Subject: Robotic lawn mower with LiDAR and edge trimmer

Hello,

We mould plastics and assemble garden machines for a large power-tool manufacturer. It wants a robotic mower that needs no boundary wire, finds its way by a dome LiDAR and trims edges itself. We expect 40,000 a year. The price is renegotiated every year, so we need to start at 450 euros ex works or less, with nothing in the machine that the user doesn't notice.

It should mow 2000 m² in a day, at least 300 mm wide, and run 2.6 hours on a charge at a mean draw of 90 W. The user sets the cutting height from a phone, at least from 35 to 80 mm. Along walls, no more than 50 mm may stay uncut. Gardens have slopes of 22° and paving edges of 20 mm.

One person carries it, so it should stay under 21 kg, 750 mm long, 700 mm wide and 400 mm high. The handle must take 360 N, both lifted level and with the machine hanging from it. The bumper must take 300 N and the stop button 150 N. It lives outdoors and gets hosed down: IPX6. IEC 60335-2-107 applies.

The charging station exists already. It gives 37.8 V at 5 A through two contacts, 234 mm above the lawn and 294 mm apart over their outer edges, which meet the mower's front corners.

Our toolroom builds moulds with four slides at most. The line is staffed by seasonal workers with hand drivers, so nothing should need setting by feel.

Regards,
Head of product, garden machines

## Design

**What the garden asks of the drive**

At the full 21 kg, a 22° slope pulls back with 77 N. Rolling on grass adds about a tenth of the weight, 19 N. On wheels of 112 mm radius that is 96 × 0.112 / 2 = 5.4 N m each, so I choose gearmotors rated 5.4 N m, with a peak of 10. At 60 rpm they give 0.7 m/s.

With shorted windings alone the mower would creep slowly down a slope. So a spring-applied brake sits behind each motor. It must hold 77 × 0.112 / 2 = 4.3 N m at the wheel, which the 68:1 gearbox turns into 0.06 N m at the motor; the brake gives 0.1. To make room for it, the tub's floor between the motors is low but for a strip 44 mm wide. The brakes cost money and current, and a mower that is switched off can't be pushed, only carried.

A caster of 55 mm radius needs 1.2 times its load as push to climb a 20 mm edge. With a third of the 21 kg in front that is about 83 N, or 97 N with the drive wheels' rolling; the two drives give 96 N at rated torque and 179 N at their peak.

For the day's work I count 0.5 m/s and lanes of 0.3 m: 1400 m² in 2.6 hours, less the turns. Two charges therefore cover 2000 m².

The station fixes the battery: 37.8 V is nine lithium cells at 4.2 V, or 32.4 V nominal. The run needs 90 × 2.6 = 234 Wh, so the pack has 7.5 Ah, rated at 240 Wh.

**Layout: what was weighed**

| Question | Chosen | Rejected, and why |
|---|---|---|
| Drive | two rear wheels, two free casters | four driven wheels: two more gearmotors, 1.7 kg even without brakes, and their price |
| Cutting | two staggered discs | one disc of the same width: about 110 mm more length |
| Edge | nylon line beside the body | a third blade disc: steel against stone |
| Dry space | one sealed tub with a lid | a sealed box for each board: more seals, screws and plugs |
| LiDAR | on the rear roof | on the nose, where the roof is about 45 mm lower: it needs a mast to see over the tail |

The price aim settles the first row. It also makes all four caster wheel halves one piece from one mould.

The battery lies behind the drive axle. In the nose it would take some 17 N off the driving wheels. The roof hides the ground close ahead from the LiDAR, so a camera with a depth sensor looks through the front window. Finding the way without a wire is to be tested with both.

**Cutting 335 mm without a gap**

Each disc carries three swinging blades, whose tips run on a radius of 84.5 mm. The axes are 166 mm apart across the machine and 57 mm along it. The tip circles then clear each other by 6 mm, and still by 4 mm when the blades swing, yet their tracks overlap by 3 mm. Side by side, they would either touch or leave a strip. At 3000 rpm the tips run at 27 m/s. Each disc sits directly on a sealed 100 W motor, without belt or gearbox.

The line head stands at the left flank. Its line reaches 327 mm from the middle, 25 mm past the outermost hard part of that side, and a brush covers it.

**Changing height under a sealed floor**

The deck hangs on two 12 mm stainless rods, 126 mm apart, which slide through the tub's floor in bronze bushes behind wipers. A yoke joins them inside, and a Tr8 x 2 screw moves it. Blades go from 30 to 90 mm. The screw's lead angle is 5.2°, below the 6° friction angle of brass on greased steel at a coefficient of 0.1, so the deck stays put at rest without a brake; if the blades' shaking lowers it in tests, the screw needs a finer thread. The gearmotor's 150 rpm through 18:44 teeth give 2 mm/s, or 30 s for the whole range. Its 0.15 N m become 0.37 N m at the screw, enough for the 250 N that I allow for; the deck itself weighs about 30 N.

**Wheels and casters**

Two 6901 bearings sit side by side in a die-cast flange, with centres only 6 mm apart. Take 69 N on a wheel at the full 21 kg and 26 N of side force on a 22° cross slope: (69 × 28 + 26 × 112) / 6 = 0.8 kN on the outer bearing, against a static rating of about 1.4 kN.

A sintered hexagon hub, 19 mm across flats, carries torque into the nylon rim. At 10 N m the nylon sees under 10 MPa. The shaft's single flat, working directly in nylon, would press with over 100 MPa.

Each caster hangs on one bent 8 mm rod. A knock of 400 N at the axle bends it at the lower bush with 400 × 76 / 50 = 608 MPa. Mild steel would stay bent, so the rod is boron steel, to be hardened like class 10.9 bolts, which yield at 940 MPa.

**Bumper, stop and handle**

The bumper moves 12 mm back on five posts. V-slots on four of them turn a side push into a backward one, so two sensors notice both. The stop button opens two contacts; one cuts the motors' supply, upon which the wheels' brakes close, and shorts the windings of all but the lift motor.

The handle's bar spans 120 mm. With 360 N in its middle, mostly rearward as it hangs, its channel section sees roughly 60 MPa, against about 100 at which moist PA6-GF30 breaks, less at weld lines. Lifted level, the pull acts 9 mm behind the rear screws, which then carry 360 × 55 / 46 / 2 = 215 N each.

**Materials and processes**

| Pieces | Material | Process | What it asks of the shape |
|---|---|---|---|
| Shell, covers, bumper, fins | ASA | injection moulding | draft, even walls; coloured through, no paint |
| Rear fender | PP | injection moulding | one slide for its sunk field |
| Tub, lid, handle, rims, discs, guards | PA6-GF30 | injection moulding | ribs instead of thick walls |
| Tyres | TPE | moulded onto the rim | four slides, the toolroom's limit |
| Deck carrier, drive flanges, disc hubs, finned plate | aluminium A380 | die casting | only seats and threads are cut |
| Wheel hubs | stainless steel | sintering | one constant section |
| Blades, line knife | stainless steel 420 | stamping, hardening, grinding | flat strip, the knife bent once |
| Caster stems | 23MnB4 | bending, hardening | one bend radius |
| Lift rods | stainless steel 303 | turning, grinding | plain cylinder |
| Main seal | silicone | pressing | plain ring, squeezed from 3.7 to 3 mm |

At 40,000 a year the moulds pay. Motors, battery, LiDAR, camera, bearings, shaft seals and standard screws are bought.

**Leads**

No cable passes an outer wall of the sealed space. Each outside lead ends at a sealed M12 or M16 socket, and the battery meets a floating plug in its bay's roof. The blade motors' leads lie in level loops that follow the 60 mm of lift.

**Assembly and service**

Bushes, sockets and the finned plate with its computing board go into the tub first. Wheel drives, deck and lift drive are built aside and fitted next, and the yoke joins the deck's rods inside the tub. Casters and the drive board follow. The lid closes on its seal with 16 screws. The hood comes down as one unit; two pins on the lid locate it, and its screw holes have room, so nobody aligns it by feel. The sensors' resting value is taken as zero, so no magnet needs setting. Wheels, trimmer, bumper and battery come last. Blades and battery are changed from below with the hood on.

**Check against the brief**

| Target | Verdict |
|---|---|
| 450 euros | not costed; two-wheel drive, direct blade drive and shared pieces serve it; quotes for parts and moulds must settle it before release |
| 2000 m² a day | met by calculation, on two charges; the time lost at obstacles and edges is to be tested |
| 300 mm cut | met, 335 mm |
| 2.6 h at 90 W | 2.7 h by calculation with a new pack, if the 90 W also cover the brakes, which is to be tested; with under 3 % in hand, missed once the pack ages; 234 / 0.8 = 293 Wh, in denser cells or a larger bay, would last until 80 % is left: will the buyer pay for it? |
| 35 to 80 mm height | met for the discs, 30 to 90 mm, the phone link to be tested; missed at edges, where the line stays at 56 mm: the trimmer needs a lift of its own, or will the buyer take one height there? |
| 50 mm at walls | met if the hard side runs within 75 mm of the wall, or within 327 + 50 − 347 = 30 mm once the line is guarded; steering to be tested |
| 22° slope | torque met, 4.7 N m a wheel at 18.5 kg; grip on wet grass to be tested: with two thirds of the weight on the drive wheels it must reach 1.5 × tan 22° = 0.6, else they need deeper lugs |
| 20 mm edge | drive force met at peak torque; the deck's skirt clears the edge only above 35 mm cutting height, and touches it at 30 mm; so the controller lifts the deck to 45 mm before edges, in up to 7.5 s, for 45 − 15 − 20 = 10 mm of room; grip to be tested |
| 21 kg | met, 18.5 kg; guards, longer flanges, a larger battery and a lift for the trimmer must together add less than 2.5 kg |
| 750 × 700 × 400 mm | met, 680 × 600 × 336 mm with brush |
| Handle 360 N, bumper 300 N, stop button 150 N | to be tested |
| IPX6, IEC 60335-2-107 | IPX6 to be tested; the standard is missed until blades and line are guarded, then to be tested |
| Station contacts | met, 234 mm high and 294 mm across |
| Four slides at most, nothing set by feel | met; the tyre's mould uses all four slides, and pins and fixed seats replace setting |

Weak spots, all still open:
- The bumper's springs push back with 18 to 35 N over 12 mm. That is 0.32 J, which stops the mower from about 0.17 m/s. So the LiDAR slows it before obstacles. Close ahead it sees nothing, so there the depth sensor slows the mower to 0.15 m/s before anything in its way, or 21 × 0.15² / 2 = 0.24 J, which costs time. Down a 22° slope the pull of 77 N beats the springs, so the drives brake at the first touch, which is to be tested.
- Between discs and line a strip of 7.5 mm stays uncut. Along walls the controller therefore drives a second lane 100 mm further in, whose line cuts the strip.
- The deck's shield is open to the grass in front and behind. There the bumper's comb and the rear fins must keep feet out. The comb can't go much lower: 116 mm ahead of where the casters touch the ground, it needs 116 × tan 22° = 47 of its 52 mm at the foot of a slope. Bars nearer the wheels must reach lower instead, until a foot probe can't touch the blades; how far is to be tested, and they must still pass over edges of 20 mm.
- Only bristles keep feet off the trimmer line. It needs a hard guard that reaches past it, so the mower must run closer to walls. Each start feeds up to 17 mm of line before the knife crops it, so the guard must stand 71 + 17 = 88 mm from the spindle's axis and, 3 mm thick, reaches 347 mm from the middle. That is 85 mm past the bumper, which wouldn't feel a post there. How the guard reports a knock and how low it must hang are still to be worked out.
- The close wheel bearings have little in hand for hard side knocks: (1400 × 6 − 69 × 28) / 112 = 58 N at the tyre already reaches the static rating. They must sit further apart in a longer flange; how far is to be worked out.

The model that follows has neither the guards for blades and line nor the longer flanges nor a larger battery nor a lift for the trimmer yet; the guards and flanges hold up its release.

design.py (build123d, millimetres) builds the pieces and their assembly, and ends with product, the parts list, where each made piece names the folder of its shop programs. Its other words: bodies: what moves as one, the first standing still; joins: how the copies of a body hold; joints: a tree, each at 0 in the pose drawn; holds_by: the pair that keeps a setting, or hand, or load; lifted: off the floor for this move; stops: copies that meet at the end of a range; couples: gears, screws, belts and cables; followers: pushed along until they touch; rolls: how it runs on the floor; springs: their two ends; cables: drawn only; order: each copy with the way it comes from, and how far; show: about six seconds of the product at work; along: threaded on before the wire is fixed; in_place: wound, tied or threaded where it sits; limbs: a latch, tab or flap that bends as part of its piece; yearly: how many are made in a year; spec: the ratings, loads, sizes and flows of such a product; drives: what moves each axis; tools: tool points with their payload; unit: two parts of one bought reducer or screw. Part 1 of 4:

FILE: design.py
"""Robotic lawn mower with two blade discs, a side trimmer and a dome LiDAR. The nose points to -y, the trimmer side is +x."""

import functools
import math

from build123d import *


# ---------------------------------------------------------------- axes
AXLE_Y, WHEEL_R, WHEEL_IN, WHEEL_W = 190, 112, 172, 46
CASTER_X, SWIVEL_Y, TRAIL, CASTER_R, CASTER_W = 124, -241, 20, 55, 46
CASTER_DROP = 12
CUT, CUT_LOW, CUT_HIGH = 70, 30, 90  # height of the blades above the lawn
DISCS = [(93, 15), (-73, 72)]
DISC_R, PIVOT_R, BLADE_L, BLADE_W, BLADE_T = 71, 57, 36, 18, 0.6
BLADE_HOLE, BLADE_BEVEL = 7, 20
LIFT_X, LIFT_Y, ROD_SPAN, ROD_D, LEAD = 10, 45, 63, 12, 2
SPINDLE = (256, -30)
LINE_R, LINE_Z, LINE_TURN = 71, 56, -30
LIDAR_Y, DOME_R, HEIGHT = 191, 31, 336
STOP_Y, STOP_TRAVEL, BUMP_TRAVEL = -45, 3, 12
SIDES = (1, -1)

# ---------------------------------------------------------------- mouldings
SKIN, ROOF_WALL, CHASSIS, WALL, GAP = 3.5, 2.8, 4, 3, 0.3  # wall of the shell, of the top cover, of tub and lid, of the lesser mouldings; seam between covers
VESTIGE = 0.7  # the depth of a pocket under a neighbour's gate
ROOT_R = 0.8  # at the roots of ribs; where two walls meet, the inside corner has about half a wall
SCREWS = {2.9: (3.3, 2.1, 6.5), 3.5: (4, 2.55, 7.5), 4.2: (4.7, 3.05, 9)}  # thread-forming screw: clearance, pilot at its end, boss

# ---------------------------------------------------------------- shell
# One row a station from nose to tail: band seat, shoulder, flank crease, hollow of the blend, hem crease, hem; then how far the corner is rounded each way.
SHELL = [
    ((60, -276, 189), (66, -304, 174), (70, -313, 151), (71, -314.5, 147), (72, -316, 143), (72, -317, 139), (0.5, 0.5)),
    ((125, -274, 189), (139, -302, 174), (148, -310, 151), (150, -311.5, 147), (152, -313, 143), (153, -314, 139), (0.12, 0.25)),
    ((143, -243, 201), (156, -257, 191), (184, -276, 157), (188, -278.5, 152), (192, -281, 147), (194, -283, 137), (0.75, 0.7)),
    ((157, -208, 212), (167, -207, 209), (205, -230, 164), (210, -233, 158), (214, -236, 153), (217, -237, 131), (0.3, 0.15)),
    ((142, -70, 234), (159, -70, 230), (190, -70, 193), (203, -78, 179), (214, -85, 168), (217, -85, 146), (0.85, 0.6)),
    ((132, 30, 249), (154, 30, 245), (177, 30, 214), (194, 44, 193), (215, 58, 180), (219, 65, 160), (0, 0)),
    ((128, 66, 254), (152, 66, 250), (171, 66, 222), (188, 72, 201), (217, 76, 192), (221, 80, 189), (0.6, 0.5)),
    ((124, 102, 259), (150, 102, 255), (166, 102, 231), (178, 108, 223), (218, 112, 224), (222, 113, 222), (0.5, 0.5)),
    ((119, 146, 266), (147, 146, 261), (159, 146, 243), (168, 151, 241), (218, 155, 244), (222, 155, 243), (0.5, 0.5)),
    ((113, 198, 274), (145, 198, 268), (151, 198, 256), (158, 200, 249), (218, 202, 247), (222, 202, 246), (0.5, 0.5)),
    ((109, 236, 279), (143, 236, 272), (147, 236, 263), (151, 238, 244), (218, 239, 238), (222, 239, 237), (0.5, 0.5)),
    ((106, 266, 283), (140, 268, 276), (143, 269, 267), (147, 263, 234), (216, 262, 227), (220, 264, 224), (0.5, 0.5)),
    ((93, 294, 285), (120, 304, 281), (123, 306, 272), (130, 280, 226), (194, 291, 214), (197, 294, 211), (0.5, 0.6)),
    ((66, 314, 287), (85, 335, 284), (88, 337, 275), (100, 286, 226), (150, 305, 207), (152, 308, 204), (0.4, 0.4)),
    ((32, 316, 287), (40, 338, 285), (42, 340, 276), (45, 286, 226), (60, 306, 207), (60, 309, 204), (0.6, 0.5)),
]
LEDGE = 34  # inside the band
SEAM = [(240, 190), (246, 266), (358, 280)]  # y, z of the joint between shell and tail panel
HANDLE = [(-62, 213), (62, 213), (60, 251), (-60, 251)]
HANDLE_Y, HANDLE_BACK, HANDLE_BAR = 290, 250, (12, 15)  # the bar's depth and height
TAIL_SCREWS = [(s * 76, 236) for s in SIDES]  # x, z
HANDLE_SCREWS = [(s * x, y, z) for x, y, z in ((76, 272, 207), (69, 226, 249)) for s in SIDES]  # under its feet and its upper lugs
HANDLE_LUG, HANDLE_SPIGOT = 3.4, 8
SHELL_SCREWS = [(s * x, y) for x, y in ((186, -198), (194, -70), (196, 48)) for s in SIDES]
HOOD_SCREWS, HOOD_TOWER, HOOD_FLOAT = [(s * 163, 228) for s in SIDES], 215, 1  # their holes are so much wider, since pilots locate the hood
HOOD_PILOTS, PILOT_D = [(73, STOP_Y, 0), (73, LIDAR_Y, 3)], 6  # x, y and the length of the slot
COVER_SCREWS = [(s * x, y, z) for x, y, z in ((128, -170, 220), (113, -20, 243.5), (96, 135, 266.5)) for s in SIDES]

# ---------------------------------------------------------------- rear fender
FENDER = [(0, 150), (135, 149.5), (180, 146), (205, 140), (223, 132.6)]  # x, radius about the axle
ARCH = [(222.4, 133), (223.5, 133), (228.5, 120), (225.7, 119.3), (222.4, 127.5)]
LINER = [(174, 126.5), (223, 126.5), (223, 129.3), (174, 129.3)]
ARCH_FROM, LINER_TO, ARCH_TO, FENDER_LOW, FENDER_WALL = 22, 112, 177, 100, 3.6
FENDER_FIELD = [(40, 169.5), (100, 169.5), (144, 167), (165, 150), (176, 128), (177.5, 103), (178, 84)]  # x, z of the middle of its slope
FIELD_DEEP, FIELD_SLOPE, SIGNS, SIGN, SIGN_PITCH, SIGN_Z = 4, 3, 8, 26, 28.5, 138
FENDER_SCREWS = [(s * 152, 312) for s in SIDES]

# ---------------------------------------------------------------- top cover and what sits in it
ROOF_Y, ROOF_Z, ROOF_R = 300, 294, 3670  # crest and radius of the top
CREASE, BEVEL = ((-290, 100), (250, 59)), ((-210, 0.28), (260, 0.12))  # y and half width; y and slope
COVER = [((102, -293, 296), (0.025, 0.05)), ((147, -211, 296), (0.04, 0.008)), ((100, 262, 296), (0.04, 0.5)), ((88, 290, 296), (0.5, 0.5)), ((62, 308, 296), (0.5, 0.14))]  # corner, rounding
BAND_NOSE = [(88, -308), (123, -274)]  # its foot, ahead of the fascia, where it is cut off
BAND_TOP = [(68, -323), (103, -289), (126, -250), (146, -211), (132, -70), (122, 30), (118.5, 66), (115, 102), (110.5, 146), (105, 198), (101.5, 236),
            (98.5, 262), (86.5, 288), (61.5, 305), (30, 307)]
KEYS, KEY_Y, KEY_PITCH, KEY_D, KEY_SINK = [(45, -13), (40, 64)], 42, 21, 13, 1.5
DISPLAY = (62, 27, 14)  # width, depth, y
STOP = (94, 42, 9)  # width, depth, height above the cover
STOP_LIP, STOP_GAP, STOP_GUIDE_X, STOP_GUIDE_TOP, STOP_EAR_X = 269, 1, 28, 272, 58
STOP_SLEEVE, STOP_RIB = 248, 263  # the lower ends of the button's sleeves and of the rib over the switch
HATCH, NOTCH = [(59, -220), (51, -93)], 13
HATCH_FEET = [(s * 38, y) for y in (-205, -108) for s in SIDES]
HOOK_X, HOOK_Y, TRAY = 45, -156, 10
TRAY_DRAINS, DRAIN_D = [(s * 48, HATCH[0][1] + 3) for s in SIDES], 5
SPRUE_Y, GATE_TAB = 245, (158, 53, 168.2, 67)  # where top cover and lid are gated
RAIN_Y, RAIN_X, RAIN_Z = 92, 7.5, 286
COWL = [  # foot, hollow of the blend, flat top; rounding
    ((35, 105, 286), (33, 106, 310), (20, 116, 311), (0, 0)),
    ((71, 105, 286), (69, 106, 310), (41, 116, 311), (0.22, 0.08)),
    ((61, 215, 286), (59, 215, 310), (38, 210, 311), (0.6, 0.5)),
    ((54, 292, 286), (53, 291, 309), (32, 252, 311), (0.5, 0.6)),
    ((25, 305, 286), (24, 304, 309), (14, 260, 311), (0.4, 0.5)),
]
GRILLE = [(104, 289.3), (125, 298.3), (144, 313)]  # y, z of the hollow slope that the cowl's front is cut to
COWL_SLOTS, COWL_PITCH, BLIND_SLOTS, RING_D, RING_Z = 15, 7, (130, 121), 82, 310.5  # the blind slots' rear ends
COWL_SCREWS = [(s * x, y) for x, y in ((44, 150), (28, 258)) for s in SIDES]
RING_SKIRT = 2.5
LIDAR_Z, LIDAR_FEET = 258, [(s * 30, LIDAR_Y + t * 30) for s in SIDES for t in SIDES]

# ---------------------------------------------------------------- face
FACE_Y, FACE_Z, FACE_TOP, FACE_LEAN = -275, 189.4, 242.6, 15.5
FACE_HALF, WINDOW, PANE = (123, 105), (88, 54), 1.5
SIGHT, LENS_Z, LENSES = (74, 36), 219, [(-17, 13), (8, 9), (22, 5)]
VENT_X, VENT_Z, VENT_PITCH, VENT_COUNT = 56, 205, (2.9, 4.8), (11, 6)
FASCIA_SCREWS, EAR_Y = [(s * 96, 200) for s in SIDES], -265
CAMERA_SCREWS, CAMERA_EAR_Y = [(s * 50, LENS_Z) for s in SIDES], -268
CONTACT = [(112, -289), (147, -289), (147, -215), (103, -215), (103, -224), (137, -224), (137, -279), (112, -279)]
CONTACT_Z, CONTACT_T, FIN_Z = 233.3, 1.5, 230.8
FIN_SCREWS, TERMINAL = [(126, -219), (99, -268)], (107.5, -219.5)

# ---------------------------------------------------------------- bumper
BUMPER = [  # top, upper crease, lower crease, foot; rounding
    ((68, -302, 166), (72, -319, 106), (78, -335, 91), (78, -337, 46), (0.5, 0.5)),
    ((145, -300, 166), (150, -316, 106), (163, -332, 91), (164, -334, 46), (0.12, 0.25)),
    ((180, -272, 166), (193, -284, 107), (203, -296, 92), (205, -298, 46), (0.75, 0.7)),
    ((201, -229, 166), (216, -238, 109), (226, -247, 92), (229, -249, 46), (0.3, 0.08)),
    ((212, 130, 166), (218, 130, 110), (227, 130, 96), (229, 130, 46), (0, 0)),
]
BUMPER_LOW, BUMPER_TOP, BUMPER_HIGH, BUMPER_WALL, COMB_TOP, COMB_HALF = 52, 146, 158, 3.5, 67, 163
TOOTH_PITCH, RIB_PITCH, RIBS = 24, 5.5, 67
BUMPER_END, BUMPER_GAP = 63, -130  # the right arm ends at the wheel, the left one at the trimmer
WING = [(227, -222), (262, -136), (227, -132)]
GUIDES = [*((s * x, y, BUMPER_TOP) for x, y in ((167, -246), (186, -160)) for s in SIDES), (-186, -3, BUMPER_HIGH)]
GUIDE_D, BUMP_FLOAT, BUMP_MAGNETS = 9, 3, [(s * 86, -290) for s in SIDES]
GUIDE_LEDGE, GUIDE_RIB = 4.5, 11.5  # thickness of the bumper's ledges; half length of the tub's ribs that hold them down
LEDGE_OUTLINE = [(154, -310), (240, -310), (240, -145), (157, -145), (157, -245), (154, -250)]  # it is trimmed to the wall
LEDGE_WEBS = [(158, -270), (160, -232), (176, -205), (179, -186), (160, -148)]  # their inner ends
NOSE_BRACE, BRACE_WALL = [(104, -345), (94, -327), (75, -318)], 2.2  # half of its rear face
BUMP_SPRING, BUMP_SEATS, BUMP_PRELOAD = (1, 12, 32), [(s * 171, -188) for s in SIDES], 2  # wire, across and fitted length; rear ends
SPRING_Z = BUMPER_TOP - BUMP_SPRING[1] / 2 - 0.3

# ---------------------------------------------------------------- chassis
TUB, TUB_R, TUB_COVE = (-150, -272, 150, 304), 24, 1.5
FLOOR, REAR_FLOOR, POD_FLOOR, SHELF, RIM, LID_Z = 126, 100, 78, 162, 165, 168
POD_Y, TUNNEL, BAY, BAY_TOP = (163, 219), 22, (-120, 226, 120, 287), 172  # the tunnel's half width leaves room for the wheel motors' brakes
WELL_R, WELL_TOP = 42, 160
LID_LOW, LID_TOP, LID_HOUSE = 184, 244, (-100, -95, 100, 245)
LID_WEEPS = (-217, -147, -117)  # y of the gaps in the low roof's long ribs
LID_SCREWS = [(s * x, y) for x, y in ((30, -285.5), (120, -285.5), (163.5, -225), (163.5, -120), (163.5, 0), (163.5, 120), (163.5, 260), (60, 316)) for s in SIDES]
BATTERY_SCREWS = [(s * x, y) for x, y in ((10, 182), (136, 234), (136, 282), (64, 296.5)) for s in SIDES]
WALL_RIBS = (-215, -180, -146, -50, 80, 115, 156)
SKIDS, SKID_PITCH, SKID_LOW, FOOT_BLOCK = 5, 43, 62, (81, 240, 145, 262)
SKID_Y, SKID_DRAIN = 305, 3.5  # the middle of each fin's sole, and the hole in it
PORT_X, PORT_D, PORT_SCREWS = 161, 44, [(s * 18, t * 26) for s in SIDES for t in SIDES]
SINK_Y, SINK_HOLE, SINK_PLATE, SINK_GAP, SINK_TOP = -208, (84, 104), (114, 122), 1.2, 138
SINK_SCREWS = [(s * 50.5, SINK_Y + k * 50) for k in (-1, 0, 1) for s in SIDES]
POST_Z, TRIMMER_POSTS, GUARD_POSTS, GUARD_X = 114, [(196, -95), (196, 25), (170, -35)], [(-196, -40), (-196, 25)], -185
SWIVEL_LOW, SWIVEL_TOP, SWIVEL_TOWER, ROD_TOWER = 132, 156, 18, 158
TOWER_GUSSET = (-200, 3)  # behind each caster's tower: y of its toe, thickness
SWIVEL_BUSH, CASTER_BUSH = (8.1, 10, 7.5, 15, 1), (8.1, 12, 8, 16, 1.5)  # bore, outside, length, flange across and thick
RODS = [(LIFT_X, LIFT_Y + s * ROD_SPAN) for s in SIDES]
GEAR_M, PINION_TEETH, GEAR_TEETH, LIFT_MOTOR_TURN = 1, 18, 44, 205
GEAR_GATE = (14, 0, 9)
BRACKET_Z, BRACKET_SCREWS, BRACKET_PINS = 148, [(33, 25), (16, 76), (-34, 12)], [(6, 73), (21, 19)]
SPEAKER, BREATHER, TRIMMER_PORT = (-105, -185), (105, -185), (-65, 143)
SWITCH_HOLE, ACCESS_D, LEAD_D, WIRE_D = 12.3, 9, 6, 2.5
SMALL, LARGE, SOCKET_PLAY = 12, 16, 0.3  # threads of the sensors' and the motors' sockets
ELBOW = {SMALL: (22, 28), LARGE: (27, 33)}  # an angled plug's axis above the wall, and its tail
DECK_SOCKETS, POCKET_R, POCKET_TOP = [(62, 128, 0), (-95, -20, 180)], 18, 144  # x, y, turn of the plug
BUSH_GRIP = 0.08  # the bushes are ribbed outside and bite into the plastic; they are drawn smooth
BAY_GASKET, BAY_SEAT = (3, 5, 1.5), 1  # width, inner radius and thickness of the foam; depth of its seat
BAY_PLUG, BAY_PLUG_D, BAY_NOSE, ANTENNA = (0, 242), 20, (15, 9), (-20, -195, LID_LOW - CHASSIS)
STOP_SPRING = (0.6, 6.6, 283 - LID_TOP)  # wire, across, fitted length
LID_SOCKETS = [(30, -197, LID_LOW, 90), (-62, 128, LID_TOP, 0), (-88, -197, LID_LOW, 90)]  # camera, LiDAR, contacts and rain electrodes: x, y, z, turn of the plug

# ---------------------------------------------------------------- boards
PCB = 1.6
DRIVE_BOARD, DRIVE_AT, DRIVE_HOLES = (230, 104), (0, -96, 138), [(-110, 46), (110, 46), (-110, -47), (110, -47), (0, -14), (0, 46)]
COMPUTE_BOARD, COMPUTE_HOLES = (76, 96), [(s * 33, t * 43) for s in SIDES for t in SIDES]
MODULE, MODULE_GAP, MODULE_HOLES, STANDOFF_HOLE = (40, 55, 1.2), 1.5, [(s * 16.5, t * 24) for s in SIDES for t in SIDES], 3.7  # the CM4 form of a compute module
MODULE_SOCKETS = [(s * 17, -2.5) for s in SIDES]
PANEL_BOARD, PANEL_AT, PANEL_HOLES = (68, 62), (0, 25, 264), [(s * 29, t * 26) for s in SIDES for t in SIDES]
HALL_BOARD, HALL_PIN, HALL_PLUG = (30, 14), 6, -11  # the sensor is at its +x end, the screw at the origin
DRIVE_PLUGS = {**{name: (36 * k - 90, 45) for k, name in enumerate(("right wheel", "right disc", "lift", "left disc", "trimmer", "left wheel"))},
               "battery": (-107, -14), "charge": (-94, -45), "computer": (-4, -46), "rain": (72, -46), "stop": (88, -46), **{f"Hall {k}": (4 + 11 * k, -46) for k in range(1, 6)}}
COMPUTE_PLUGS = {"drive": (-17, 42), "LiDAR": (0, 42), "panel": (17, 42), "camera": (0, -42), "speaker": (-32, 22), "antenna": (5, 12)}
PANEL_PLUG, PLUG_HIGH = (-12, 26), 6  # on its underside
BUMP_HALLS = [(s * 86, -251, 140) for s in SIDES]
LID_HALLS = [(CASTER_X - 27, SWIVEL_Y, 172.4, 0), (27 - CASTER_X, SWIVEL_Y, 172.4, 180), (LIFT_X + 42, 82, 232, 180)]

# ---------------------------------------------------------------- wheels
DRUM_R, TYRE_R, LUGS, LUG_ROWS, WEB_Z = 92, 97, 18, (5.5, 17.5, 28.5, 40.5), 43
SPOKES, SPOKE_W, SPOKE_R, RING_SCREW_R = 6, 35, 68, 66
SHAFT_D, SHAFT_FLAT, HUB_AF, HUB_Z = 11.98, 5, 19, (15, 41)  # the shaft is 12 f7
STEM_D, STEM_BEND, STEM_OUT, STEM_RUN, STEM_END = 8, 10, 34, 114, 22.5
STEM_TOP = SWIVEL_TOP + SWIVEL_BUSH[4] + CASTER_DROP
STEM_TAP, STEM_THREAD = (9, 12), 12  # M4 in the top, thread and drill; M8 on the axle

# ---------------------------------------------------------------- deck, heights above the blades
SHIELD = [(-165, -112), (-70, -140), (90, -140), (181, -105), (181, -18), (186, 10), (183, 47), (166, 74), (166, 159), (-165, 159)]
CARRIER = [(-8, -36), (125, -42), (152, 20), (122, 72), (28, 129), (-105, 129), (-132, 66), (-102, 14)]
SHIELD_Z, SHIELD_TOP, SKIRT_LOW, CARRIER_Z, MOTOR_Z = 13, 16, -15, 19, 22
SHIELD_SCREWS, DRAINS = [(-60, -5), (78, 89), (25, -31), (-4, 120)], [(45, -20), (48, 80), (132, 0), (-25, 5), (-22, 100), (-100, 112), (42, 46), (-6, 45)]
MOTOR_SCREW_R, HUB_SCREW_R, MOTOR_TURNS, GLAND = 27, 14, (30, 150), (46, 8.5)  # the gland's reach and its height on the motor
YOKE_Z = ROD_TOWER + 12 + CUT - CUT_LOW  # underside of the yoke's plate

# ---------------------------------------------------------------- trimmer
POD = [  # foot, shoulder height, hollow of the blend, top; rounding. It is trimmed to the shell's flank.
    ((170, -124), 150, (173, -121, 170), (178, -35), (0.02, 0.15)),
    ((247, -119), 148, (244, -115, 168), (250, -35), (0.3, 0.5)),
    ((281, -75), 160, (277, -73, 182), (260, -20), (0.5, 0.5)),
    ((297, 0), 185, (293, 0, 198), (272, 10), (0.5, 0.6)),
    ((293, 74), 194, (289, 72, 210), (270, 56), (0.4, 0.5)),
    ((274, 92), 194, (271, 89, 212), (258, 66), (0.5, 0.3)),
    ((231, 92), 196, (234, 89, 212), (239, 66), (0.12, 0.2)),
    ((231, 62), 196, (234, 60, 209), (238, 54), (0.4, 0.1)),
    ((170, 58), 196, (173, 56, 208), (178, 50), (0.05, 0.1)),
]
POD_TOP, POD_SLOPE = 197, 0.2
POD_COVER, POD_BUTTON, POD_CLIP = [(-66, 115), (69, 115), (69, 202), (0, 190), (-44, 171), (-66, 150)], (12, 177, 13), (298.6, 12, 302, 72)  # y, z, but x, y for the clip
POD_TOWERS = [(240, -84, 154), (255, 52, 186)]
POD_GATE = (294, 24)  # under the housing's foot
DECK_EDGE = [(252, -128), (270, -100), (287, -65), (297, -10), (299, 40), (297, 92), (286, 128), (272, 150)]
DROOP_Y, DROOP_R, DROOP_LOW = 98, 45, 69
BOWL_Z, BOWL_R, BOWL_TOP, BOWL_RIM = 68, 49, 86, 97
BOWL_SCREW_R, BOWL_TURNS, KNIFE_TURN = 36, (75, 140, 220, 275), 110
BOWL_DRAINS = (40, 2)  # radius and number
BRUSH_SCREWS = [(243, -104), (277, 28), (272, 74)]
BRUSH = [  # root and tip of the bristles, from front to rear
    ((248, -122, 105), (269, -166, 112)), ((263, -101, 105), (303, -139, 114)), ((279, -70, 105), (333, -97, 116)), ((289, -25, 105), (355, -36, 115)),
    ((294, 30, 105), (368, 40, 108)), ((293, 75, 105), (365, 100, 95)), ((288, 104, 104), (350, 140, 74)), ((278, 122, 96), (327, 162, 47)),
    ((268, 127, 82), (298, 162, 21)), ((254, 130, 75), (266, 152, 9)),
]
TUFTS, TUFT_ROWS = 58, 3


# ================================================================ ways of drawing
def polar(r, angle, about=(0, 0)):
    return about[0] + r * math.cos(math.radians(angle)), about[1] + r * math.sin(math.radians(angle))


def circle(r, count, first=0, about=(0, 0)):
    return [polar(r, first + k * 360 / count, about) for k in range(count)]


def rect(x0, y0, x1, y1):
    return [(x0, y0), (x1, y0), (x1, y1), (x0, y1)]


def centred(w, h, x=0, y=0):
    return rect(x - w / 2, y - h / 2, x + w / 2, y + h / 2)


def both(half):
    """An outline from its +x half."""
    return [*half, *((-x, y) for x, y in reversed(half))]


def between(table, at):
    """The straight line through two (at, value) pairs."""
    (a, u), (b, v) = table
    return u + (v - u) * (at - a) / (b - a)


def grown(points, by):
    """The outline, counter-clockwise, moved outward."""
    area = sum(a[0] * b[1] - a[1] * b[0] for a, b in zip(points, [*points[1:], points[0]]))
    points = [Vector(*p) for p in (points if area > 0 else points[::-1])]
    out = []
    for k, p in enumerate(points):
        a, b = ((q - r).normalized().cross(Vector(0, 0, 1)) for q, r in ((p, points[k - 1]), (points[(k + 1) % len(points)], p)))
        out.append(tuple(p + (a + b) * (by / (1 + a.dot(b))))[:2])
    return out


def prism(points, z0, z1, r=0, draft=1.0, grow=0.0):
    """The outline at z0 with corners of radius r, drawn to z1; it narrows on the way by the draft, or widens if that is negative."""
    if draft < 0:
        return prism(points, z1, z0, r, -draft, grow + abs(z1 - z0) * math.tan(math.radians(-draft)))
    with BuildPart() as part:
        with BuildSketch() as sketch:
            Polygon(*grown(points, grow), align=None)
            if r:
                fillet(sketch.vertices(), r + grow)
        extrude(amount=abs(z1 - z0), taper=draft)
    return Pos(0, 0, z0) * (part.solid() if z1 > z0 else part.solid().mirror(Plane.XY))


def plate(points, z0, z1, r=0, grow=0.0):
    return prism(points, z0, z1, r, 0, grow)


def across(profile, x0, x1, r=0):
    """A (y, z) profile drawn along x."""
    return Plane.YZ * plate(profile, x0, x1, r)


def peg(x, y, root, tip, d, draft=0.7):
    """A boss or a core pin along z: d across at its tip, wider toward its root."""
    frame = Plane((x, y, root), z_dir=(0, 0, tip - root))
    if not draft:
        return Solid.make_cylinder(d / 2, abs(tip - root), frame)
    return Solid.make_cone(d / 2 + abs(tip - root) * math.tan(math.radians(draft)), d / 2, abs(tip - root), frame)


def rod(x, y, z0, z1, d):
    return peg(x, y, z0, z1, d, 0)


def boss(x, y, root, tip, screw):
    return peg(x, y, root, tip, SCREWS[screw][2])


def pilot(x, y, mouth, end, screw):
    """A long one ends narrower, so that its mouth still grips the thread."""
    return peg(x, y, mouth, end, min(SCREWS[screw][1], 0.84 * screw - 2 * abs(end - mouth) * math.tan(math.radians(0.6))), 0.6)


def spigot(x, y, root, tip, d):
    """A pin that locates, with a lead-in."""
    way, long = math.copysign(1, tip - root), abs(tip - root)
    return Pos(x, y, root) * turned([(0, 0), (d / 2, 0), (d / 2 - long / 100, way * (long - 0.8)), (d / 2 - 0.8, way * long), (0, way * long)])


def clear(x, y, z0, z1, screw):
    return peg(x, y, z0, z1, SCREWS[screw][0], 0.6 if abs(z1 - z0) > 5 else 0)


def rib(a, b, root, tip, t=1.8, draft=0.6):
    """A rib from a to b, t thick at its tip."""
    side = (Vector(*b) - Vector(*a)).normalized().cross(Vector(0, 0, t / 2))
    return prism([tuple(Vector(*p) + side * s)[:2] for p, s in ((a, 1), (b, 1), (b, -1), (a, -1))], tip, root, draft=-draft)


def turned(profile, rounded=None):
    """An (r, z) profile turned about z; rounded gives a radius for corners by their number."""
    with BuildPart() as part:
        with BuildSketch(Plane.XZ) as sketch:
            Polygon(*grown(profile, 0), align=None)
            for k, r in (rounded or {}).items():
                fillet(sketch.vertices().sort_by_distance((*profile[k], 0))[0], r)
        revolve(axis=Axis.Z)
    return part.solid()


def sleeve(bore, outside, z0, z1):
    return turned(rect(bore / 2, z0, outside / 2, z1))


def flatted(d, flat, z0, z1, draft=0.0):
    """A shaft or its hole, with a flat at x = flat. With draft it widens toward z1."""
    return peg(0, 0, z1, z0, d, draft).cut(prism(rect(flat, -d, d, d), z0, z1, draft=draft))


def cut(*tools):
    add(list(tools), mode=Mode.SUBTRACT)


def keep(tool):
    add(tool, mode=Mode.INTERSECT)


def inside_corners(shape):
    """The edges in which two faces meet in a sharp inside corner."""
    beside = {}
    for face in shape.faces():
        for edge in face.edges():
            beside.setdefault(edge, []).append((face.normal_at(edge @ 0.5), edge % 0.5))
    return [edge for edge, ((normal, way), *others) in beside.items() if others and normal.cross(way).dot(others[0][0]) > 0.5]


def cove(part, r, where=lambda at: True):
    """Rounds the inside corners of the piece that is being built: all, or those whose middle lies where it says."""
    add(part.solid().fillet(r, [edge for edge in inside_corners(part.solid()) if where(edge @ 0.5)]), mode=Mode.REPLACE)


def flare(part, *levels):
    """Rounds the roots of the bosses that stand free at these heights."""
    roots = [edge for edge in inside_corners(part.solid()) if edge.is_closed and any(abs((edge @ 0).Z - z) < 0.1 for z in levels)]
    add(part.solid().fillet(ROOT_R, roots), mode=Mode.REPLACE)


def blunt(core, r):
    """The same core, with the rim of its top face rounded."""
    return core.fillet(r, core.faces().sort_by(Axis.Z)[-1].edges())


def common(a, b):
    """What two shapes share, as a list of solids."""
    return list(ShapeList(a.intersect(b)).solids())


# Flowing covers are stretched between rails: closed rows of points, whose corners are rounded alike.
def mirrored(rail):
    return [*(Vector(*p) for p in rail), *(Vector(-p[0], p[1], p[2]) for p in reversed(rail))]


def net(table):
    """The rails and the rounding of a table that gives the +x half."""
    *rails, ease = zip(*table)
    return [mirrored(rail) for rail in rails], [*ease, *((b, a) for a, b in reversed(ease))]


def spans(rail, ease):
    """The control points of a rail's curves and straights."""
    out = []
    for k, p in enumerate(rail):
        after, (a, b), c = rail[(k + 1) % len(rail)], ease[k], ease[(k + 1) % len(rail)][0]
        if a:
            out.append([p + (rail[k - 1] - p) * a, p, p + (after - p) * b])
        if b + c < 0.999:
            out.append([p + (after - p) * b, after + (p - after) * c])
    return out


def sewn(faces):
    solid = Solid(Shell(faces)).fix()
    return solid if solid.volume > 0 else Solid(solid.wrapped.Reversed())


def stretched(rails, ease, blends=(), ring=False):
    """The solid between the rails. A rail listed in blends only draws the surface toward it. A ring closes on itself; else the end rails are flat."""
    rows = [spans(rail, ease) for rail in ([*rails, rails[0]] if ring else rails)]
    creases = [k for k in range(len(rows)) if k not in blends]
    faces = [Face.make_bezier_surface(list(patch)) for a, b in zip(creases, creases[1:]) for patch in zip(*rows[a:b + 1])]
    if not ring:
        faces += [Face(Wire([Edge.make_bezier(*span) for span in row])) for row in (rows[0], rows[-1])]
    return sewn(faces)


def inset(rails, depth):
    """Rails that run counter-clockwise, listed from the top down, moved into the body."""
    out = []
    for i, rail in enumerate(rails):
        out.append([])
        for k, p in enumerate(rail):
            along = [p - rail[k - 1], rail[(k + 1) % len(rail)] - p]
            down = [rails[j + 1][k] - rails[j][k] for j in (i - 1, i) if 0 <= j < len(rails) - 1]
            normals = [d.cross(a).normalized() for a in along for d in down]
            mean = sum(normals, Vector()).normalized()
            out[-1].append(p - mean * (depth * len(normals) / sum(mean.dot(n) for n in normals)))
    return out


def drawn_in(rail, by):
    """A rail moved inward on the level."""
    return [Vector(*q, p.Z) for p, q in zip(rail, grown([(p.X, p.Y) for p in rail], -by))]


def level(rail, z, size=1.0):
    return [Vector(p.X * size, p.Y * size, z) for p in rail]


# ================================================================ shell, tail and fender
def shell_rails(depth=0.0):
    rails, ease = net(SHELL)
    return inset([drawn_in(rails[0], LEDGE), *rails], depth), ease


@functools.cache
def shell_wall():
    (outer, ease), (inner, _) = shell_rails(), shell_rails(SKIN)
    inner[0] = [p - Vector(0, 0, SKIN) for p in drawn_in(outer[0], 0.3)]
    return stretched([*outer, *inner[::-1]], ease, blends=(4, 9), ring=True)


def shell_roof(depth):
    """The rails of the wall at that depth, closed over the opening."""
    rails, ease = shell_rails(depth)
    inner = [Vector(p.X * 0.4, min(max(p.Y, p.Y * 0.4 - 120), p.Y * 0.4 + 110), p.Z) for p in rails[0]]
    return [level(inner, 235, 0.5), inner, *rails], ease


@functools.cache
def under_shell(depth):
    rails, ease = shell_roof(depth)
    return stretched([*rails, level(rails[-1], 100, 1.02)], ease, blends=(6,))


def tail_zone(gap=0.0):
    return across([(y + gap, z - gap) for y, z in (*SEAM, (SEAM[-1][0], SEAM[0][1]))], -300, 300)


def make_shell():
    with BuildPart() as part:
        add(shell_wall())
        cut(tail_zone())
        # Bosses that stand on the tub's shelf; two stand on the fender's tabs, and the last two on the tub's towers
        feet = [(x, y, RIM + WALL * (y > 0)) for x, y in SHELL_SCREWS]
        add(common(under_shell(SKIN / 2), Compound([*(boss(x, y, 215, z, 4.2) for x, y, z in feet), *(boss(x, y, 255, HOOD_TOWER, 3.5) for x, y in HOOD_SCREWS)])))
        cut(*common(under_shell(SKIN - 0.3), Compound([*(pilot(x, y, z, z + 28, 4.2) for x, y, z in feet), *(pilot(x, y, HOOD_TOWER, HOOD_TOWER + 22, 3.5) for x, y in HOOD_SCREWS)])))
        # Pads for band and top cover, ears for the fascia
        add([peg(x, y, z - SKIN, z, 12, 5) for x, y, z in COVER_SCREWS])
        add([prism(centred(14, 2.4, x, EAR_Y + 1.3), z + 6, 187.5, draft=-0.6) for x, z in FASCIA_SCREWS])
        cut(*[clear(x, y, z, z - WALL, 3.5) for x, y, z in COVER_SCREWS], *[peg(x, y, z - 8, z - WALL, 8, 3) for x, y, z in COVER_SCREWS])
        cut(*[prism(centred(3.3, 6, x, EAR_Y + 1.3), z - 1.7, z + 7, draft=-1) for x, z in FASCIA_SCREWS])
    return part.part


def make_tail_panel():
    with BuildPart() as part:
        add(shell_wall())
        keep(tail_zone(GAP))
        # A lip runs in from the handle's opening, with a boss each side
        lip = Plane.XZ * prism(HANDLE, -HANDLE_Y, -330, 7, -1.5, 2.4)
        bosses = [Plane.XZ * boss(x, z, -330, -HANDLE_Y, 3.5) for x, z in TAIL_SCREWS]
        add(common(under_shell(SKIN / 2), Compound([lip, *bosses])))
        cut(handle_mouth(), *[Plane.XZ * pilot(x, z, -HANDLE_Y, -HANDLE_Y - 11, 3.5) for x, z in TAIL_SCREWS])
    return part.part


def handle_mouth():
    return Plane.XZ * prism(HANDLE, -HANDLE_Y, -345, 7, -1.5)


def handle_holes():
    """Those of the feet go on through the lugs above them, for the driver."""
    return [rod(x, y, z - 1, HANDLE_SCREWS[-1][2] + HANDLE_LUG + 1, HANDLE_SPIGOT + 0.3) for x, y, z in HANDLE_SCREWS]


def make_handle():
    with BuildPart() as part:
        (deep, high), (half, roof_low) = HANDLE_BAR, HANDLE[2]
        add(Plane.XZ * prism(HANDLE, -HANDLE_Y, -HANDLE_BACK, 7, 2, WALL))
        add(Plane.XZ * prism(rect(-88, HANDLE_SCREWS[0][2], 88, roof_low + high), -HANDLE_Y, WALL - HANDLE_Y, 2, 2))
        cove(part, WALL / 2)
        # The pocket has no roof: the fingers curl up behind a hollow bar
        cut(Plane.XZ * prism(rect(8 - half, roof_low - 5, half - 8, roof_low + 9), deep - 4 - HANDLE_Y, 1 - HANDLE_BACK, draft=-3))
        bar = Plane.XZ * prism(rect(-half - 2, roof_low - 0.6, half + 2, roof_low + high - 0.5), WALL - HANDLE_Y, deep - HANDLE_Y, 3.5, 1.5)
        add(bar.fillet(3, bar.faces().sort_by(Axis.Y)[0].edges()))
        cove(part, 1, lambda at: at.Z > roof_low + high - 2)
        # Two feet and two lugs, each a channel whose inner web joins the pocket, have closed holes for the lid's spigots
        foot = [(-14, 0), (11, 0), (11, 13), (8.8, 13), (8.8, HANDLE_LUG), (-10, HANDLE_LUG), (-10, 17), (-14, 17)]
        lug = [(-11, 0), (15, 0), (15, 10), (12.6, 10), (12.6, HANDLE_LUG), (-8.4, HANDLE_LUG), (-8.4, 12), (-11, 12)]
        for (x, y, z), channel in zip(HANDLE_SCREWS, (foot, foot, lug, lug)):
            add(Plane.XZ * prism([(x + math.copysign(1, x) * u, z + v) for u, v in channel], 11 - y, 1 - HANDLE_Y, ROOT_R, -0.6, -0.18))
        cut(Plane.XZ * blunt(prism(HANDLE, -HANDLE_Y, -HANDLE_BACK - WALL, 7, 3), WALL / 2), *handle_holes())
        cut(*[Plane.XZ * blunt(prism(centred(21, high - 7, k * 23.5, roof_low + high / 2), -HANDLE_Y, deep - 3.5 - HANDLE_Y, 1.5, 1.5), 1.2) for k in range(-2, 3)])
        cut(*[Plane.XZ * clear(x, z, -HANDLE_Y, WALL - HANDLE_Y, 3.5) for x, z in TAIL_SCREWS])
    return part.part


def about_axle(section, start, end, run=0):
    """An (x, radius) section turned about the axle, from the front over the top, and run straight on."""
    spoke = lambda a: Vector(0, -math.cos(math.radians(a)), math.sin(math.radians(a)))
    face = lambda a: Plane((0, AXLE_Y, WHEEL_R), x_dir=(1, 0, 0), z_dir=Vector(1, 0, 0).cross(spoke(a))) * section
    solid = Solid.revolve(face(start), end - start, Axis((0, AXLE_Y, WHEEL_R), (-1, 0, 0)))
    return solid.fuse(Solid.extrude(face(end), spoke(end + 90) * run)) if run else solid


def section(points):
    return Face(Wire.make_polygon(points))


def fender_section(outside, inside, half=FENDER[-1][0]):
    """The crowned section of the fender, between two depths under its face."""
    curve = lambda depth: Edge.make_spline([(s * x, r - depth) for s, row in ((-1, FENDER[:0:-1]), (1, FENDER)) for x, r in row])
    a, b = curve(outside), curve(inside)
    return Face(Wire([a, Edge.make_line(a @ 1, b @ 1), b, Edge.make_line(b @ 0, a @ 0)]))


def fender_opening():
    """The room that the white covers take from the fender."""
    rails, ease = shell_rails()
    curves = [[Vector(p.X, p.Y + 0.8, 0) for p in span] for span in spans(rails[-1], ease) if min(p.Y for p in span) > SEAM[1][0]]
    a, b = curves[0][0], curves[-1][-1]
    ends = [b, Vector(-240, b.Y - 30), Vector(-240, 150), Vector(240, 150), Vector(240, a.Y - 30), a]
    outline = Wire([*(Edge.make_bezier(*c) for c in curves), *(Edge.make_line(p, q) for p, q in zip(ends, ends[1:]))])
    return Solid.extrude(Pos(0, 0, 195) * Face(outline), Vector(0, 1.5, 70))


def field_sides(depth, reach=370):
    """All that lies within the sloping sides of the sunk field, or within their like at that depth in the wall."""
    def rail(deep, y=None, wider=0):
        points = grown(both(FENDER_FIELD[::-1]), FIELD_SLOPE * (FIELD_DEEP / 2 - deep) + depth / 4 + wider)
        crown = lambda x: between(next(pair for pair in zip(FENDER, FENDER[1:]) if abs(x) <= pair[1][0]), abs(x)) - deep - depth
        behind = lambda r, up: math.sqrt(r * r - up * up) if up > r * math.sin(lean) else (r - up * math.sin(lean)) / math.cos(lean)
        return [Vector(x, y or AXLE_Y + behind(crown(x), z - WHEEL_R), z) for x, z in points]
    lean = math.radians(180 - ARCH_TO)
    return stretched([rail(-1.5, reach, 1), rail(-1.5), rail(FIELD_DEEP + 1.5), rail(FIELD_DEEP + 1.5, 300, -1)], [(0.5, 0.5)] * 2 * len(FENDER_FIELD))


def fender_layer(outside, inside):
    return about_axle(fender_section(outside, inside), 140, ARCH_TO, 25)


def make_rear_fender():
    with BuildPart() as part:
        add(about_axle(fender_section(0, FENDER_WALL), LINER_TO, ARCH_TO, 25))
        # A sunk field with a frame for each warning sign
        add(common(field_sides(FENDER_WALL), fender_layer(FENDER_WALL / 2, FIELD_DEEP + FENDER_WALL)))
        cut(fender_opening(), *common(field_sides(0), fender_layer(-6, FIELD_DEEP)))
        frames = [Plane.XZ * plate(centred(SIGN, SIGN, (k - (SIGNS - 1) / 2) * SIGN_PITCH, SIGN_Z), -345, -315, 4) for k in range(SIGNS)]
        cut(*common(fender_layer(-6, FIELD_DEEP + 0.6), Compound(frames)))
        arch = about_axle(section(ARCH), ARCH_FROM, ARCH_TO, 25).fuse(about_axle(section(LINER), ARCH_FROM, LINER_TO))
        add([arch, arch.mirror(Plane.YZ)])
        # Tabs in front and bosses behind stand on the tub
        add([across([(y - 8, RIM), (68, RIM), (69.5, RIM - 6), (71.8, RIM - 6), (75, RIM + WALL), (y - 8, RIM + WALL)], x - 9, x + 9) for x, y in SHELL_SCREWS[-2:]])
        add(common(about_axle(fender_section(FENDER_WALL / 2, 60), 130, ARCH_TO), Compound([boss(x, y, 205, RIM, 3.5) for x, y in FENDER_SCREWS])))
        cut(*[rod(x, y, RIM, RIM + WALL, SCREWS[4.2][0] + HOOD_FLOAT) for x, y in SHELL_SCREWS[-2:]], *[pilot(x, y, RIM, RIM + 26, 3.5) for x, y in FENDER_SCREWS])
        cut(plate(rect(-240, 250, 240, 360), 60, FENDER_LOW))
    return part.part


# ================================================================ top cover, band and face
def roof_z(x, y):
    return ROOF_Z - (y - ROOF_Y) ** 2 / (2 * ROOF_R) - max(abs(x) - between(CREASE, y), 0) * between(BEVEL, y)


@functools.cache
def roof(depth):
    """All that lies more than depth under the top's surface."""
    front, back, wide, low = -350, 360, 130, 150
    rails = []
    for s, out in ((1, wide), (1, 0), (-1, 0), (-1, wide)):
        a, m, b = (Vector(s * (x := between(CREASE, y) + out), y, roof_z(x, y) - depth) for y in (front, (front + back) / 2, back))
        bulge = m - (a + b) / 2
        rails.append([a + (b - a) * (k / 4) + bulge * (k * (4 - k) / 3) for k in range(5)])
    rails += [level(rails[-1], low), level(rails[0], low)]
    faces = [Face.make_bezier_surface([a, b]) for a, b in zip(rails, [*rails[1:], rails[0]])]
    return sewn([*faces, *(Face(Wire.make_polygon([rail[k] for rail in rails])) for k in (0, -1))])


def on_roof(y, depth=0.0):
    """The plane that touches the top at y."""
    return Pos(0, y, roof_z(0, y) - depth) * Rot(math.degrees(math.atan((ROOF_Y - y) / ROOF_R)), 0, 0)


KEY_MID = (KEYS[0][1] + KEYS[1][1]) / 2
KEY_PLANE = on_roof(KEY_MID, KEY_SINK)
KEY_OUTLINE = [(x, y - KEY_MID) for x, y in both(KEYS)]
KEY_PLACES = [(k * KEY_PITCH, KEY_Y - KEY_MID) for k in (-1, 0, 1)]
TRAY_OUTLINE = both([HATCH[0], (HATCH[1][0] - 1, HATCH[1][1] + NOTCH)])
HOOK_Z = round(roof_z(0, HOOK_Y)) - TRAY - 4  # the faces that the hatch's hooks catch under
cowl_seat = lambda y: round(roof_z(0, y) + 1, 1)
pilot_top = lambda y: round(roof_z(0, y)) - 6
hatch_seat = lambda y: round(roof_z(0, y) - TRAY + 1, 1)


def scoop(depth):
    """All that lies more than depth under the slope behind the hatch, where a finger gets under its edge."""
    front, back = HATCH[1][1] - 5, HATCH[1][1] + NOTCH + 4
    return Pos(0, 0, -1.25 * depth) * across([(front, roof_z(0, front) - TRAY - 3), (back, roof_z(0, back) + 1.5), (back, 240), (front, 240)], -70, 70)

def hatch_tray():
    return prism(TRAY_OUTLINE, 276, 240, 7, 1, GAP + 0.3).cut(roof(TRAY), scoop(0))


def pilot_socket(x, y, slot, wall, top, draft):
    wide = PILOT_D + 0.3
    return prism(centred(wide, wide + slot, x, y), pilot_top(y) - 8, top, 0, draft, wall)


def make_top_cover():
    with BuildPart() as part:
        (edge,), ease = net(COVER)
        add(stretched([edge, level(drawn_in(edge, -0.7), 235)], ease))
        keep(roof(0))
        cut(roof(ROOF_WALL))
        # Bosses for shell and fins, the stop button's collar, sockets for the lid's pilots, the hatch's tray
        fins = [(s * x, y, CONTACT_Z + CONTACT_T) for x, y in FIN_SCREWS for s in SIDES]
        below = [*(boss(x, y, 296, z + 2.4, 3.5) for x, y, z in COVER_SCREWS), *(boss(x, y, 260, z, 2.9) for x, y, z in fins),
                 prism(centred(*STOP[:2], 0, STOP_Y), STOP_LIP + STOP_GAP, 285, 7, -1, STOP_GAP + 2.2),
                 *(pilot_socket(x, y, slot, 1.6, 296, -0.6) for x, y, slot in HOOD_PILOTS), prism(TRAY_OUTLINE, 276, 240, 7, 1, GAP + ROOF_WALL).cut(roof(TRAY + 2.4), scoop(2.4))]
        add(common(roof(ROOF_WALL / 2), Compound(below)))
        add([peg(x, y, cowl_seat(y) - 2.5, cowl_seat(y) - below, 8, 1) for x, y in COWL_SCREWS for below in (0, 5)])
        add(peg(0, SPRUE_Y, ROOF_Z - 1, cowl_seat(COWL_SCREWS[-1][1]), 6, 3))  # the sprue's pad, under the cowl
        add(prism(centred(28, 13, 0, RAIN_Y), RAIN_Z + 1, RAIN_Z - 2.4, 6.4, 1, 2.5))
        cut(hatch_tray(), *[pilot_socket(x, y, slot, 0, pilot_top(y) + 2, 0.6) for x, y, slot in HOOD_PILOTS])
        add([peg(x, y, hatch_seat(y) - 2.5, hatch_seat(y), 6, 3) for x, y in HATCH_FEET])
        add(common(roof(TRAY + 1.2), Compound([prism(centred(9, 17, s * (HOOK_X - 0.5), HOOK_Y), HOOK_Z + 6, HOOK_Z, 1) for s in SIDES])))
        cut(*[prism(centred(3.4, 11, s * (HOOK_X - 1.6), HOOK_Y), HOOK_Z, HOOK_Z + 7, draft=-1) for s in SIDES])
        cut(*[peg(x, y, hatch_seat(y), hatch_seat(y) - 5, DRAIN_D) for x, y in TRAY_DRAINS])  # rain leaves the tray at its low end
        # Openings for the stop button, the key panel, the rain sensor and the LiDAR
        cut(prism(centred(*STOP[:2], 0, STOP_Y), STOP_LIP, 290, 7, -1, STOP_GAP), plate(both(KEYS), 270, 292, 6, 0.5), rod(0, LIDAR_Y, 285, 296, 72))
        cut(plate(both([(55, GRILLE[0][0] + 4), (55, GRILLE[-1][0] - 1), (38, GRILLE[-1][0] - 1), (30, LIDAR_Y)]), 280, 296, 3))  # under the cowl's grille
        cut(prism(centred(6, 6, 0, GRILLE[0][0] + 4), roof_z(0, GRILLE[0][0] + 1) - VESTIGE, 292, 1.5, -3))  # clears the cowl's gate
        cut(KEY_PLANE * prism(KEY_OUTLINE, 0, 2.5, 6, -70), prism(centred(28, 13, 0, RAIN_Y), RAIN_Z, RAIN_Z + 4, 6.4, -3, 0.1))
        cut(peg(0, RAIN_Y, RAIN_Z, RAIN_Z - VESTIGE, 4, 3))  # clears the rain seat's gate
        cut(*[rod(s * RAIN_X, RAIN_Y, RAIN_Z - 3, RAIN_Z, 3.4) for s in SIDES], *[clear(x, y, cowl_seat(y) - 5, cowl_seat(y) + 1, 2.9) for x, y in COWL_SCREWS])
        cut(*[pilot(x, y, z + 2.4, roof_z(x, y) - ROOF_WALL, 3.5) for x, y, z in COVER_SCREWS], *[pilot(x, y, z, z + 10.5, 2.9) for x, y, z in fins])
    return part.part


def make_hatch():
    with BuildPart() as part:
        add(plate(both(HATCH), 250, 276, 7))
        keep(roof(0))
        cut(roof(2.4))
        # Feet and two snap hooks, whose barbs slope both ways
        legs = [prism(centred(1.4, 10, s * (HOOK_X - 0.7), HOOK_Y), HOOK_Z - 3, 270, draft=-0.5) for s in SIDES]
        add(common(roof(1.2), Compound([*legs, *(peg(x, y, 276, hatch_seat(y), 3) for x, y in HATCH_FEET)])))
        barb = [(HOOK_X - 0.5, HOOK_Z - 3), (HOOK_X, HOOK_Z - 3), (HOOK_X + 0.8, HOOK_Z - 1.2), (HOOK_X + 0.8, HOOK_Z - 0.5), (HOOK_X - 0.5, HOOK_Z + 0.3)]
        add([Plane.XZ * plate([(s * x, z) for x, z in barb], -HOOK_Y - 4.5, -HOOK_Y + 4.5) for s in SIDES])
    return part.part


def band_rails():
    """Outer top, the top of a blunt edge at the foot, outer foot, inner foot, inner top."""
    rails, ease = net(SHELL)
    foot = [p + Vector(0, 0, GAP) for p in drawn_in(rails[0], 0.5)]
    foot = mirrored([*((x, y, foot[0].Z) for x, y in BAND_NOSE), *map(tuple, foot[2:len(SHELL)])])
    top = mirrored([(x, y, roof_z(x, y) - ROOF_WALL - 0.8) for x, y in BAND_TOP])
    stations = []
    for f, t, inside in zip(foot, top, drawn_in(foot, 1)):
        way, run, rise = inside - f, Vector(t.X - f.X, t.Y - f.Y), t.Z - f.Z
        step = min(SKIN * math.hypot(lean := run.dot(way), rise) / rise, abs(lean) + SKIN)
        t += (t - f) * (2 / rise) * (rise > 6)  # where it is tall, it is trimmed to the cover
        stations.append((t, f + run * min(0.8 / rise, 0.5 / run.length) + Vector(0, 0, 0.8), f, f + way * step, t + way * min(step, 5)))
    return [list(rail) for rail in zip(*stations)], ease


def ahead_of_face(depth):
    """All that lies ahead of a plane so deep behind the fascia's face."""
    y = lambda z: FACE_Y + depth - (z - FACE_Z) * math.tan(math.radians(FACE_LEAN))
    return across([(-350, 170), (y(170), 170), (y(270), 270), (-350, 270)], -200, 200)


def fin_notch():
    return across([(-310, FIN_Z - GAP), (-213, FIN_Z - GAP), (-212, 260), (-310, 260)], -170, 170)


def band_cup(x, y, z):
    return peg(x, y, 296, z + 2.4, 9, 1)


def make_band():
    with BuildPart() as part:
        rails, ease = band_rails()
        add(stretched(rails, ease, ring=True))
        # Cups, each on a rib, that the cover's bosses clamp to the shell
        for x, y, z in COVER_SCREWS:
            edge = math.copysign(between([p[::-1] for p in (BAND_TOP[3], BAND_TOP[11])], y) - 1.5, x)
            add([peg(x, y, roof_z(x, y), z, 13.4, 1), rib((x, y), (edge, y), roof_z(x, y), z + 1.5, 2)])
        keep(roof(ROOF_WALL + 0.7))
        cut(ahead_of_face(WALL + 0.1), fin_notch())
        cut(*[band_cup(*at) for at in COVER_SCREWS], *[clear(x, y, z, z + 2.4, 3.5) for x, y, z in COVER_SCREWS])
    return part.part


FACE_PLANE = Pos(0, FACE_Y - (LENS_Z - FACE_Z) * math.tan(math.radians(FACE_LEAN)), LENS_Z) * Rot(90 + FACE_LEAN, 0, 0)  # its z looks out
WINDOW_AT = FACE_PLANE * Pos(0, ((FACE_Z + FACE_TOP) / 2 - LENS_Z) / math.cos(math.radians(FACE_LEAN)), -PANE)


def make_fascia():
    with BuildPart() as part:
        add(Plane.XZ * prism(both([(FACE_HALF[0], FACE_Z), (FACE_HALF[1], FACE_TOP)]), 295, 268, 1.5, 0.6))
        keep(ahead_of_face(WALL))
        add([Plane.XZ * boss(x, z, 284, -y, 2.9) for places, y in ((FASCIA_SCREWS, EAR_Y), (CAMERA_SCREWS, CAMERA_EAR_Y)) for x, z in places])
        cut(ahead_of_face(0))
        cut(WINDOW_AT * plate(centred(WINDOW[0] + 0.4, 70), 0, 4), Plane.XZ * plate(centred(*SIGHT, 0, LENS_Z), 270, 295, 4))
        cut(*[Plane.XZ * plate(centred(40, 4 + 2 * GAP, s * 114, FIN_Z + 2), 270, 295) for s in SIDES])
        cut(*[Plane.XZ * rod(s * (VENT_X + i * VENT_PITCH[0]), VENT_Z + k * VENT_PITCH[1], 270, 295, 1.5) for s in SIDES for i in range(VENT_COUNT[0]) for k in range(VENT_COUNT[1])])
        cut(*[Plane.XZ * pilot(x, z, -y, deep - y, 2.9) for places, y, deep in ((FASCIA_SCREWS, EAR_Y, 10), (CAMERA_SCREWS, CAMERA_EAR_Y, 12)) for x, z in places])
    return part.part


def sheet(size, r, thickness):
    with BuildPart() as part:
        with BuildSketch():
            RectangleRounded(*size, r)
        extrude(amount=thickness)
    return part.part


SENSOR_WINDOW, DISPLAY_WINDOW = (WINDOW, 1, PANE), (DISPLAY[:2], 2, 1)  # size, corner radius, thickness


def make_sensor_window():
    return sheet(*SENSOR_WINDOW)


def make_charging_contact():
    """Its tail stands free of the fin, under the cover; there the lead's ring is bolted on, metal to metal."""
    with BuildPart() as part:
        with BuildSketch() as sketch:
            Polygon(*CONTACT, align=None)
            fillet(sketch.vertices().sort_by_distance((*CONTACT[1], 0))[0], 4)
            fillet([v for v in sketch.vertices() if min(math.dist((v.X, v.Y), p) for p in CONTACT) < 0.01], 1)
            with Locations(FIN_SCREWS[0], TERMINAL):
                Circle(SCREWS[2.9][0] / 2, mode=Mode.SUBTRACT)
        extrude(amount=CONTACT_T)
    return part.part


CONTACT_AT = [Pos(0, 0, CONTACT_Z), Pos(0, 0, CONTACT_Z + CONTACT_T) * Rot(0, 180, 0)]


def make_left_fin():
    """Moulded round the charging contact; its wall closes the band above it."""
    with BuildPart() as part:
        add(prism([(95, -291), (112, -291), (115, -286), (144, -286), (144, -213.5), (118, -213.5), (93, -262)], CONTACT_Z + CONTACT_T, FIN_Z, 1.5))
        add(common(roof(ROOF_WALL + GAP), rib((107, -283), (144, -215), CONTACT_Z + CONTACT_T, 244, 2.2, 1)))
        cut(CONTACT_AT[0] * make_charging_contact())
        cut(*[clear(x, y, FIN_Z, FIN_Z + 4, 2.9) for x, y in FIN_SCREWS])
    return part.part


def make_right_fin():
    with BuildPart() as part:
        add(make_left_fin().mirror(Plane.YZ))
    return part.part


@functools.cache
def cowl_body(depth):
    (foot, blend, top), ease = net(COWL)
    top, blend, foot = inset([top, blend, foot], depth)
    return stretched([level(top, COWL[0][2][2] - depth), blend, level(foot, 284 - depth)], ease, blends=(1,))


def over_grille(depth):
    with BuildPart() as part:
        with BuildSketch(Plane.YZ):
            with BuildLine():
                front, middle, back = ((y + 0.5 * depth, z - 0.87 * depth) for y, z in GRILLE)
                Spline(front, middle, back)
                Polyline(back, (back[0], 320), (95, 320), (95, front[1]), front)
            make_face()
        extrude(amount=80, both=True)
    return part.solid()


def make_lidar_cowl():
    with BuildPart() as part:
        add(cowl_body(0))
        add(peg(0, LIDAR_Y, 307, RING_Z + 0.8, RING_D + 3, 20))
        cut(over_grille(0))
        cut(cowl_body(2.5).cut(over_grille(2.5)), roof(-GAP))
        add(common(cowl_body(1.2), Compound([boss(x, y, 312, cowl_seat(y), 2.9) for x, y in COWL_SCREWS])))
        cut(rod(0, LIDAR_Y, RING_Z, 313, RING_D + 0.3), rod(0, LIDAR_Y, 300, 313, 2 * DOME_R + 5))
        slot = lambda k, end: prism(rect(k * COWL_PITCH - 1.3, GRILLE[0][0] + 7, k * COWL_PITCH + 1.3, end), 288, 313, 0, -1)
        last = COWL_SLOTS // 2
        cut(*[slot(k, 137 - 0.06 * k * k) for k in range(-last, last + 1)])
        cut(*common(over_grille(0.7), Compound([slot(s * k, end) for k, end in enumerate(BLIND_SLOTS, last + 1) for s in SIDES])))
        cut(*[pilot(x, y, cowl_seat(y), z, 2.9) for (x, y), z in zip(COWL_SCREWS, (307, 307, 306.5, 306.5))])
    return part.part


def make_lidar_ring():
    with BuildPart() as part:
        add(turned([(DOME_R + 0.6, -RING_SKIRT), (DOME_R + 2.3, -RING_SKIRT), (DOME_R + 2.4, 0), (RING_D / 2, 0), (RING_D / 2, 1), (RING_D / 2 - 0.6, 1.6), (DOME_R + 1.2, 1.8), (DOME_R + 0.7, 1)]))
    return part.part


def make_key_panel():
    with BuildPart() as part:
        add(plate(KEY_OUTLINE, -2, 0, 6))
        cut(*[peg(x, y, z, -1, KEY_D + 0.8, 45) for x, y in KEY_PLACES for z in (0, -2)])
        cut(plate(centred(*DISPLAY[:2], 0, DISPLAY[2] - KEY_MID), -1, 0, 2, 0.15), plate(centred(*DISPLAY[:2], 0, DISPLAY[2] - KEY_MID), -2, 0, 4, -3))
    return part.part


def make_key_mat():
    """Bonded under the panel, which it seals. Each key sinks on the web round it, and its stalk presses a switch."""
    with BuildPart() as part:
        add(plate(centred(2 * KEY_PITCH + 22, 22, *KEY_PLACES[1]), -3, -2, 4))
        add([peg(x, y, -2, -0.6, KEY_D, 3) for x, y in KEY_PLACES])
        add([peg(x, y, -3, -12.7, 3, 4) for x, y in KEY_PLACES])
    return part.part


def make_display_window():
    return sheet(*DISPLAY_WINDOW)
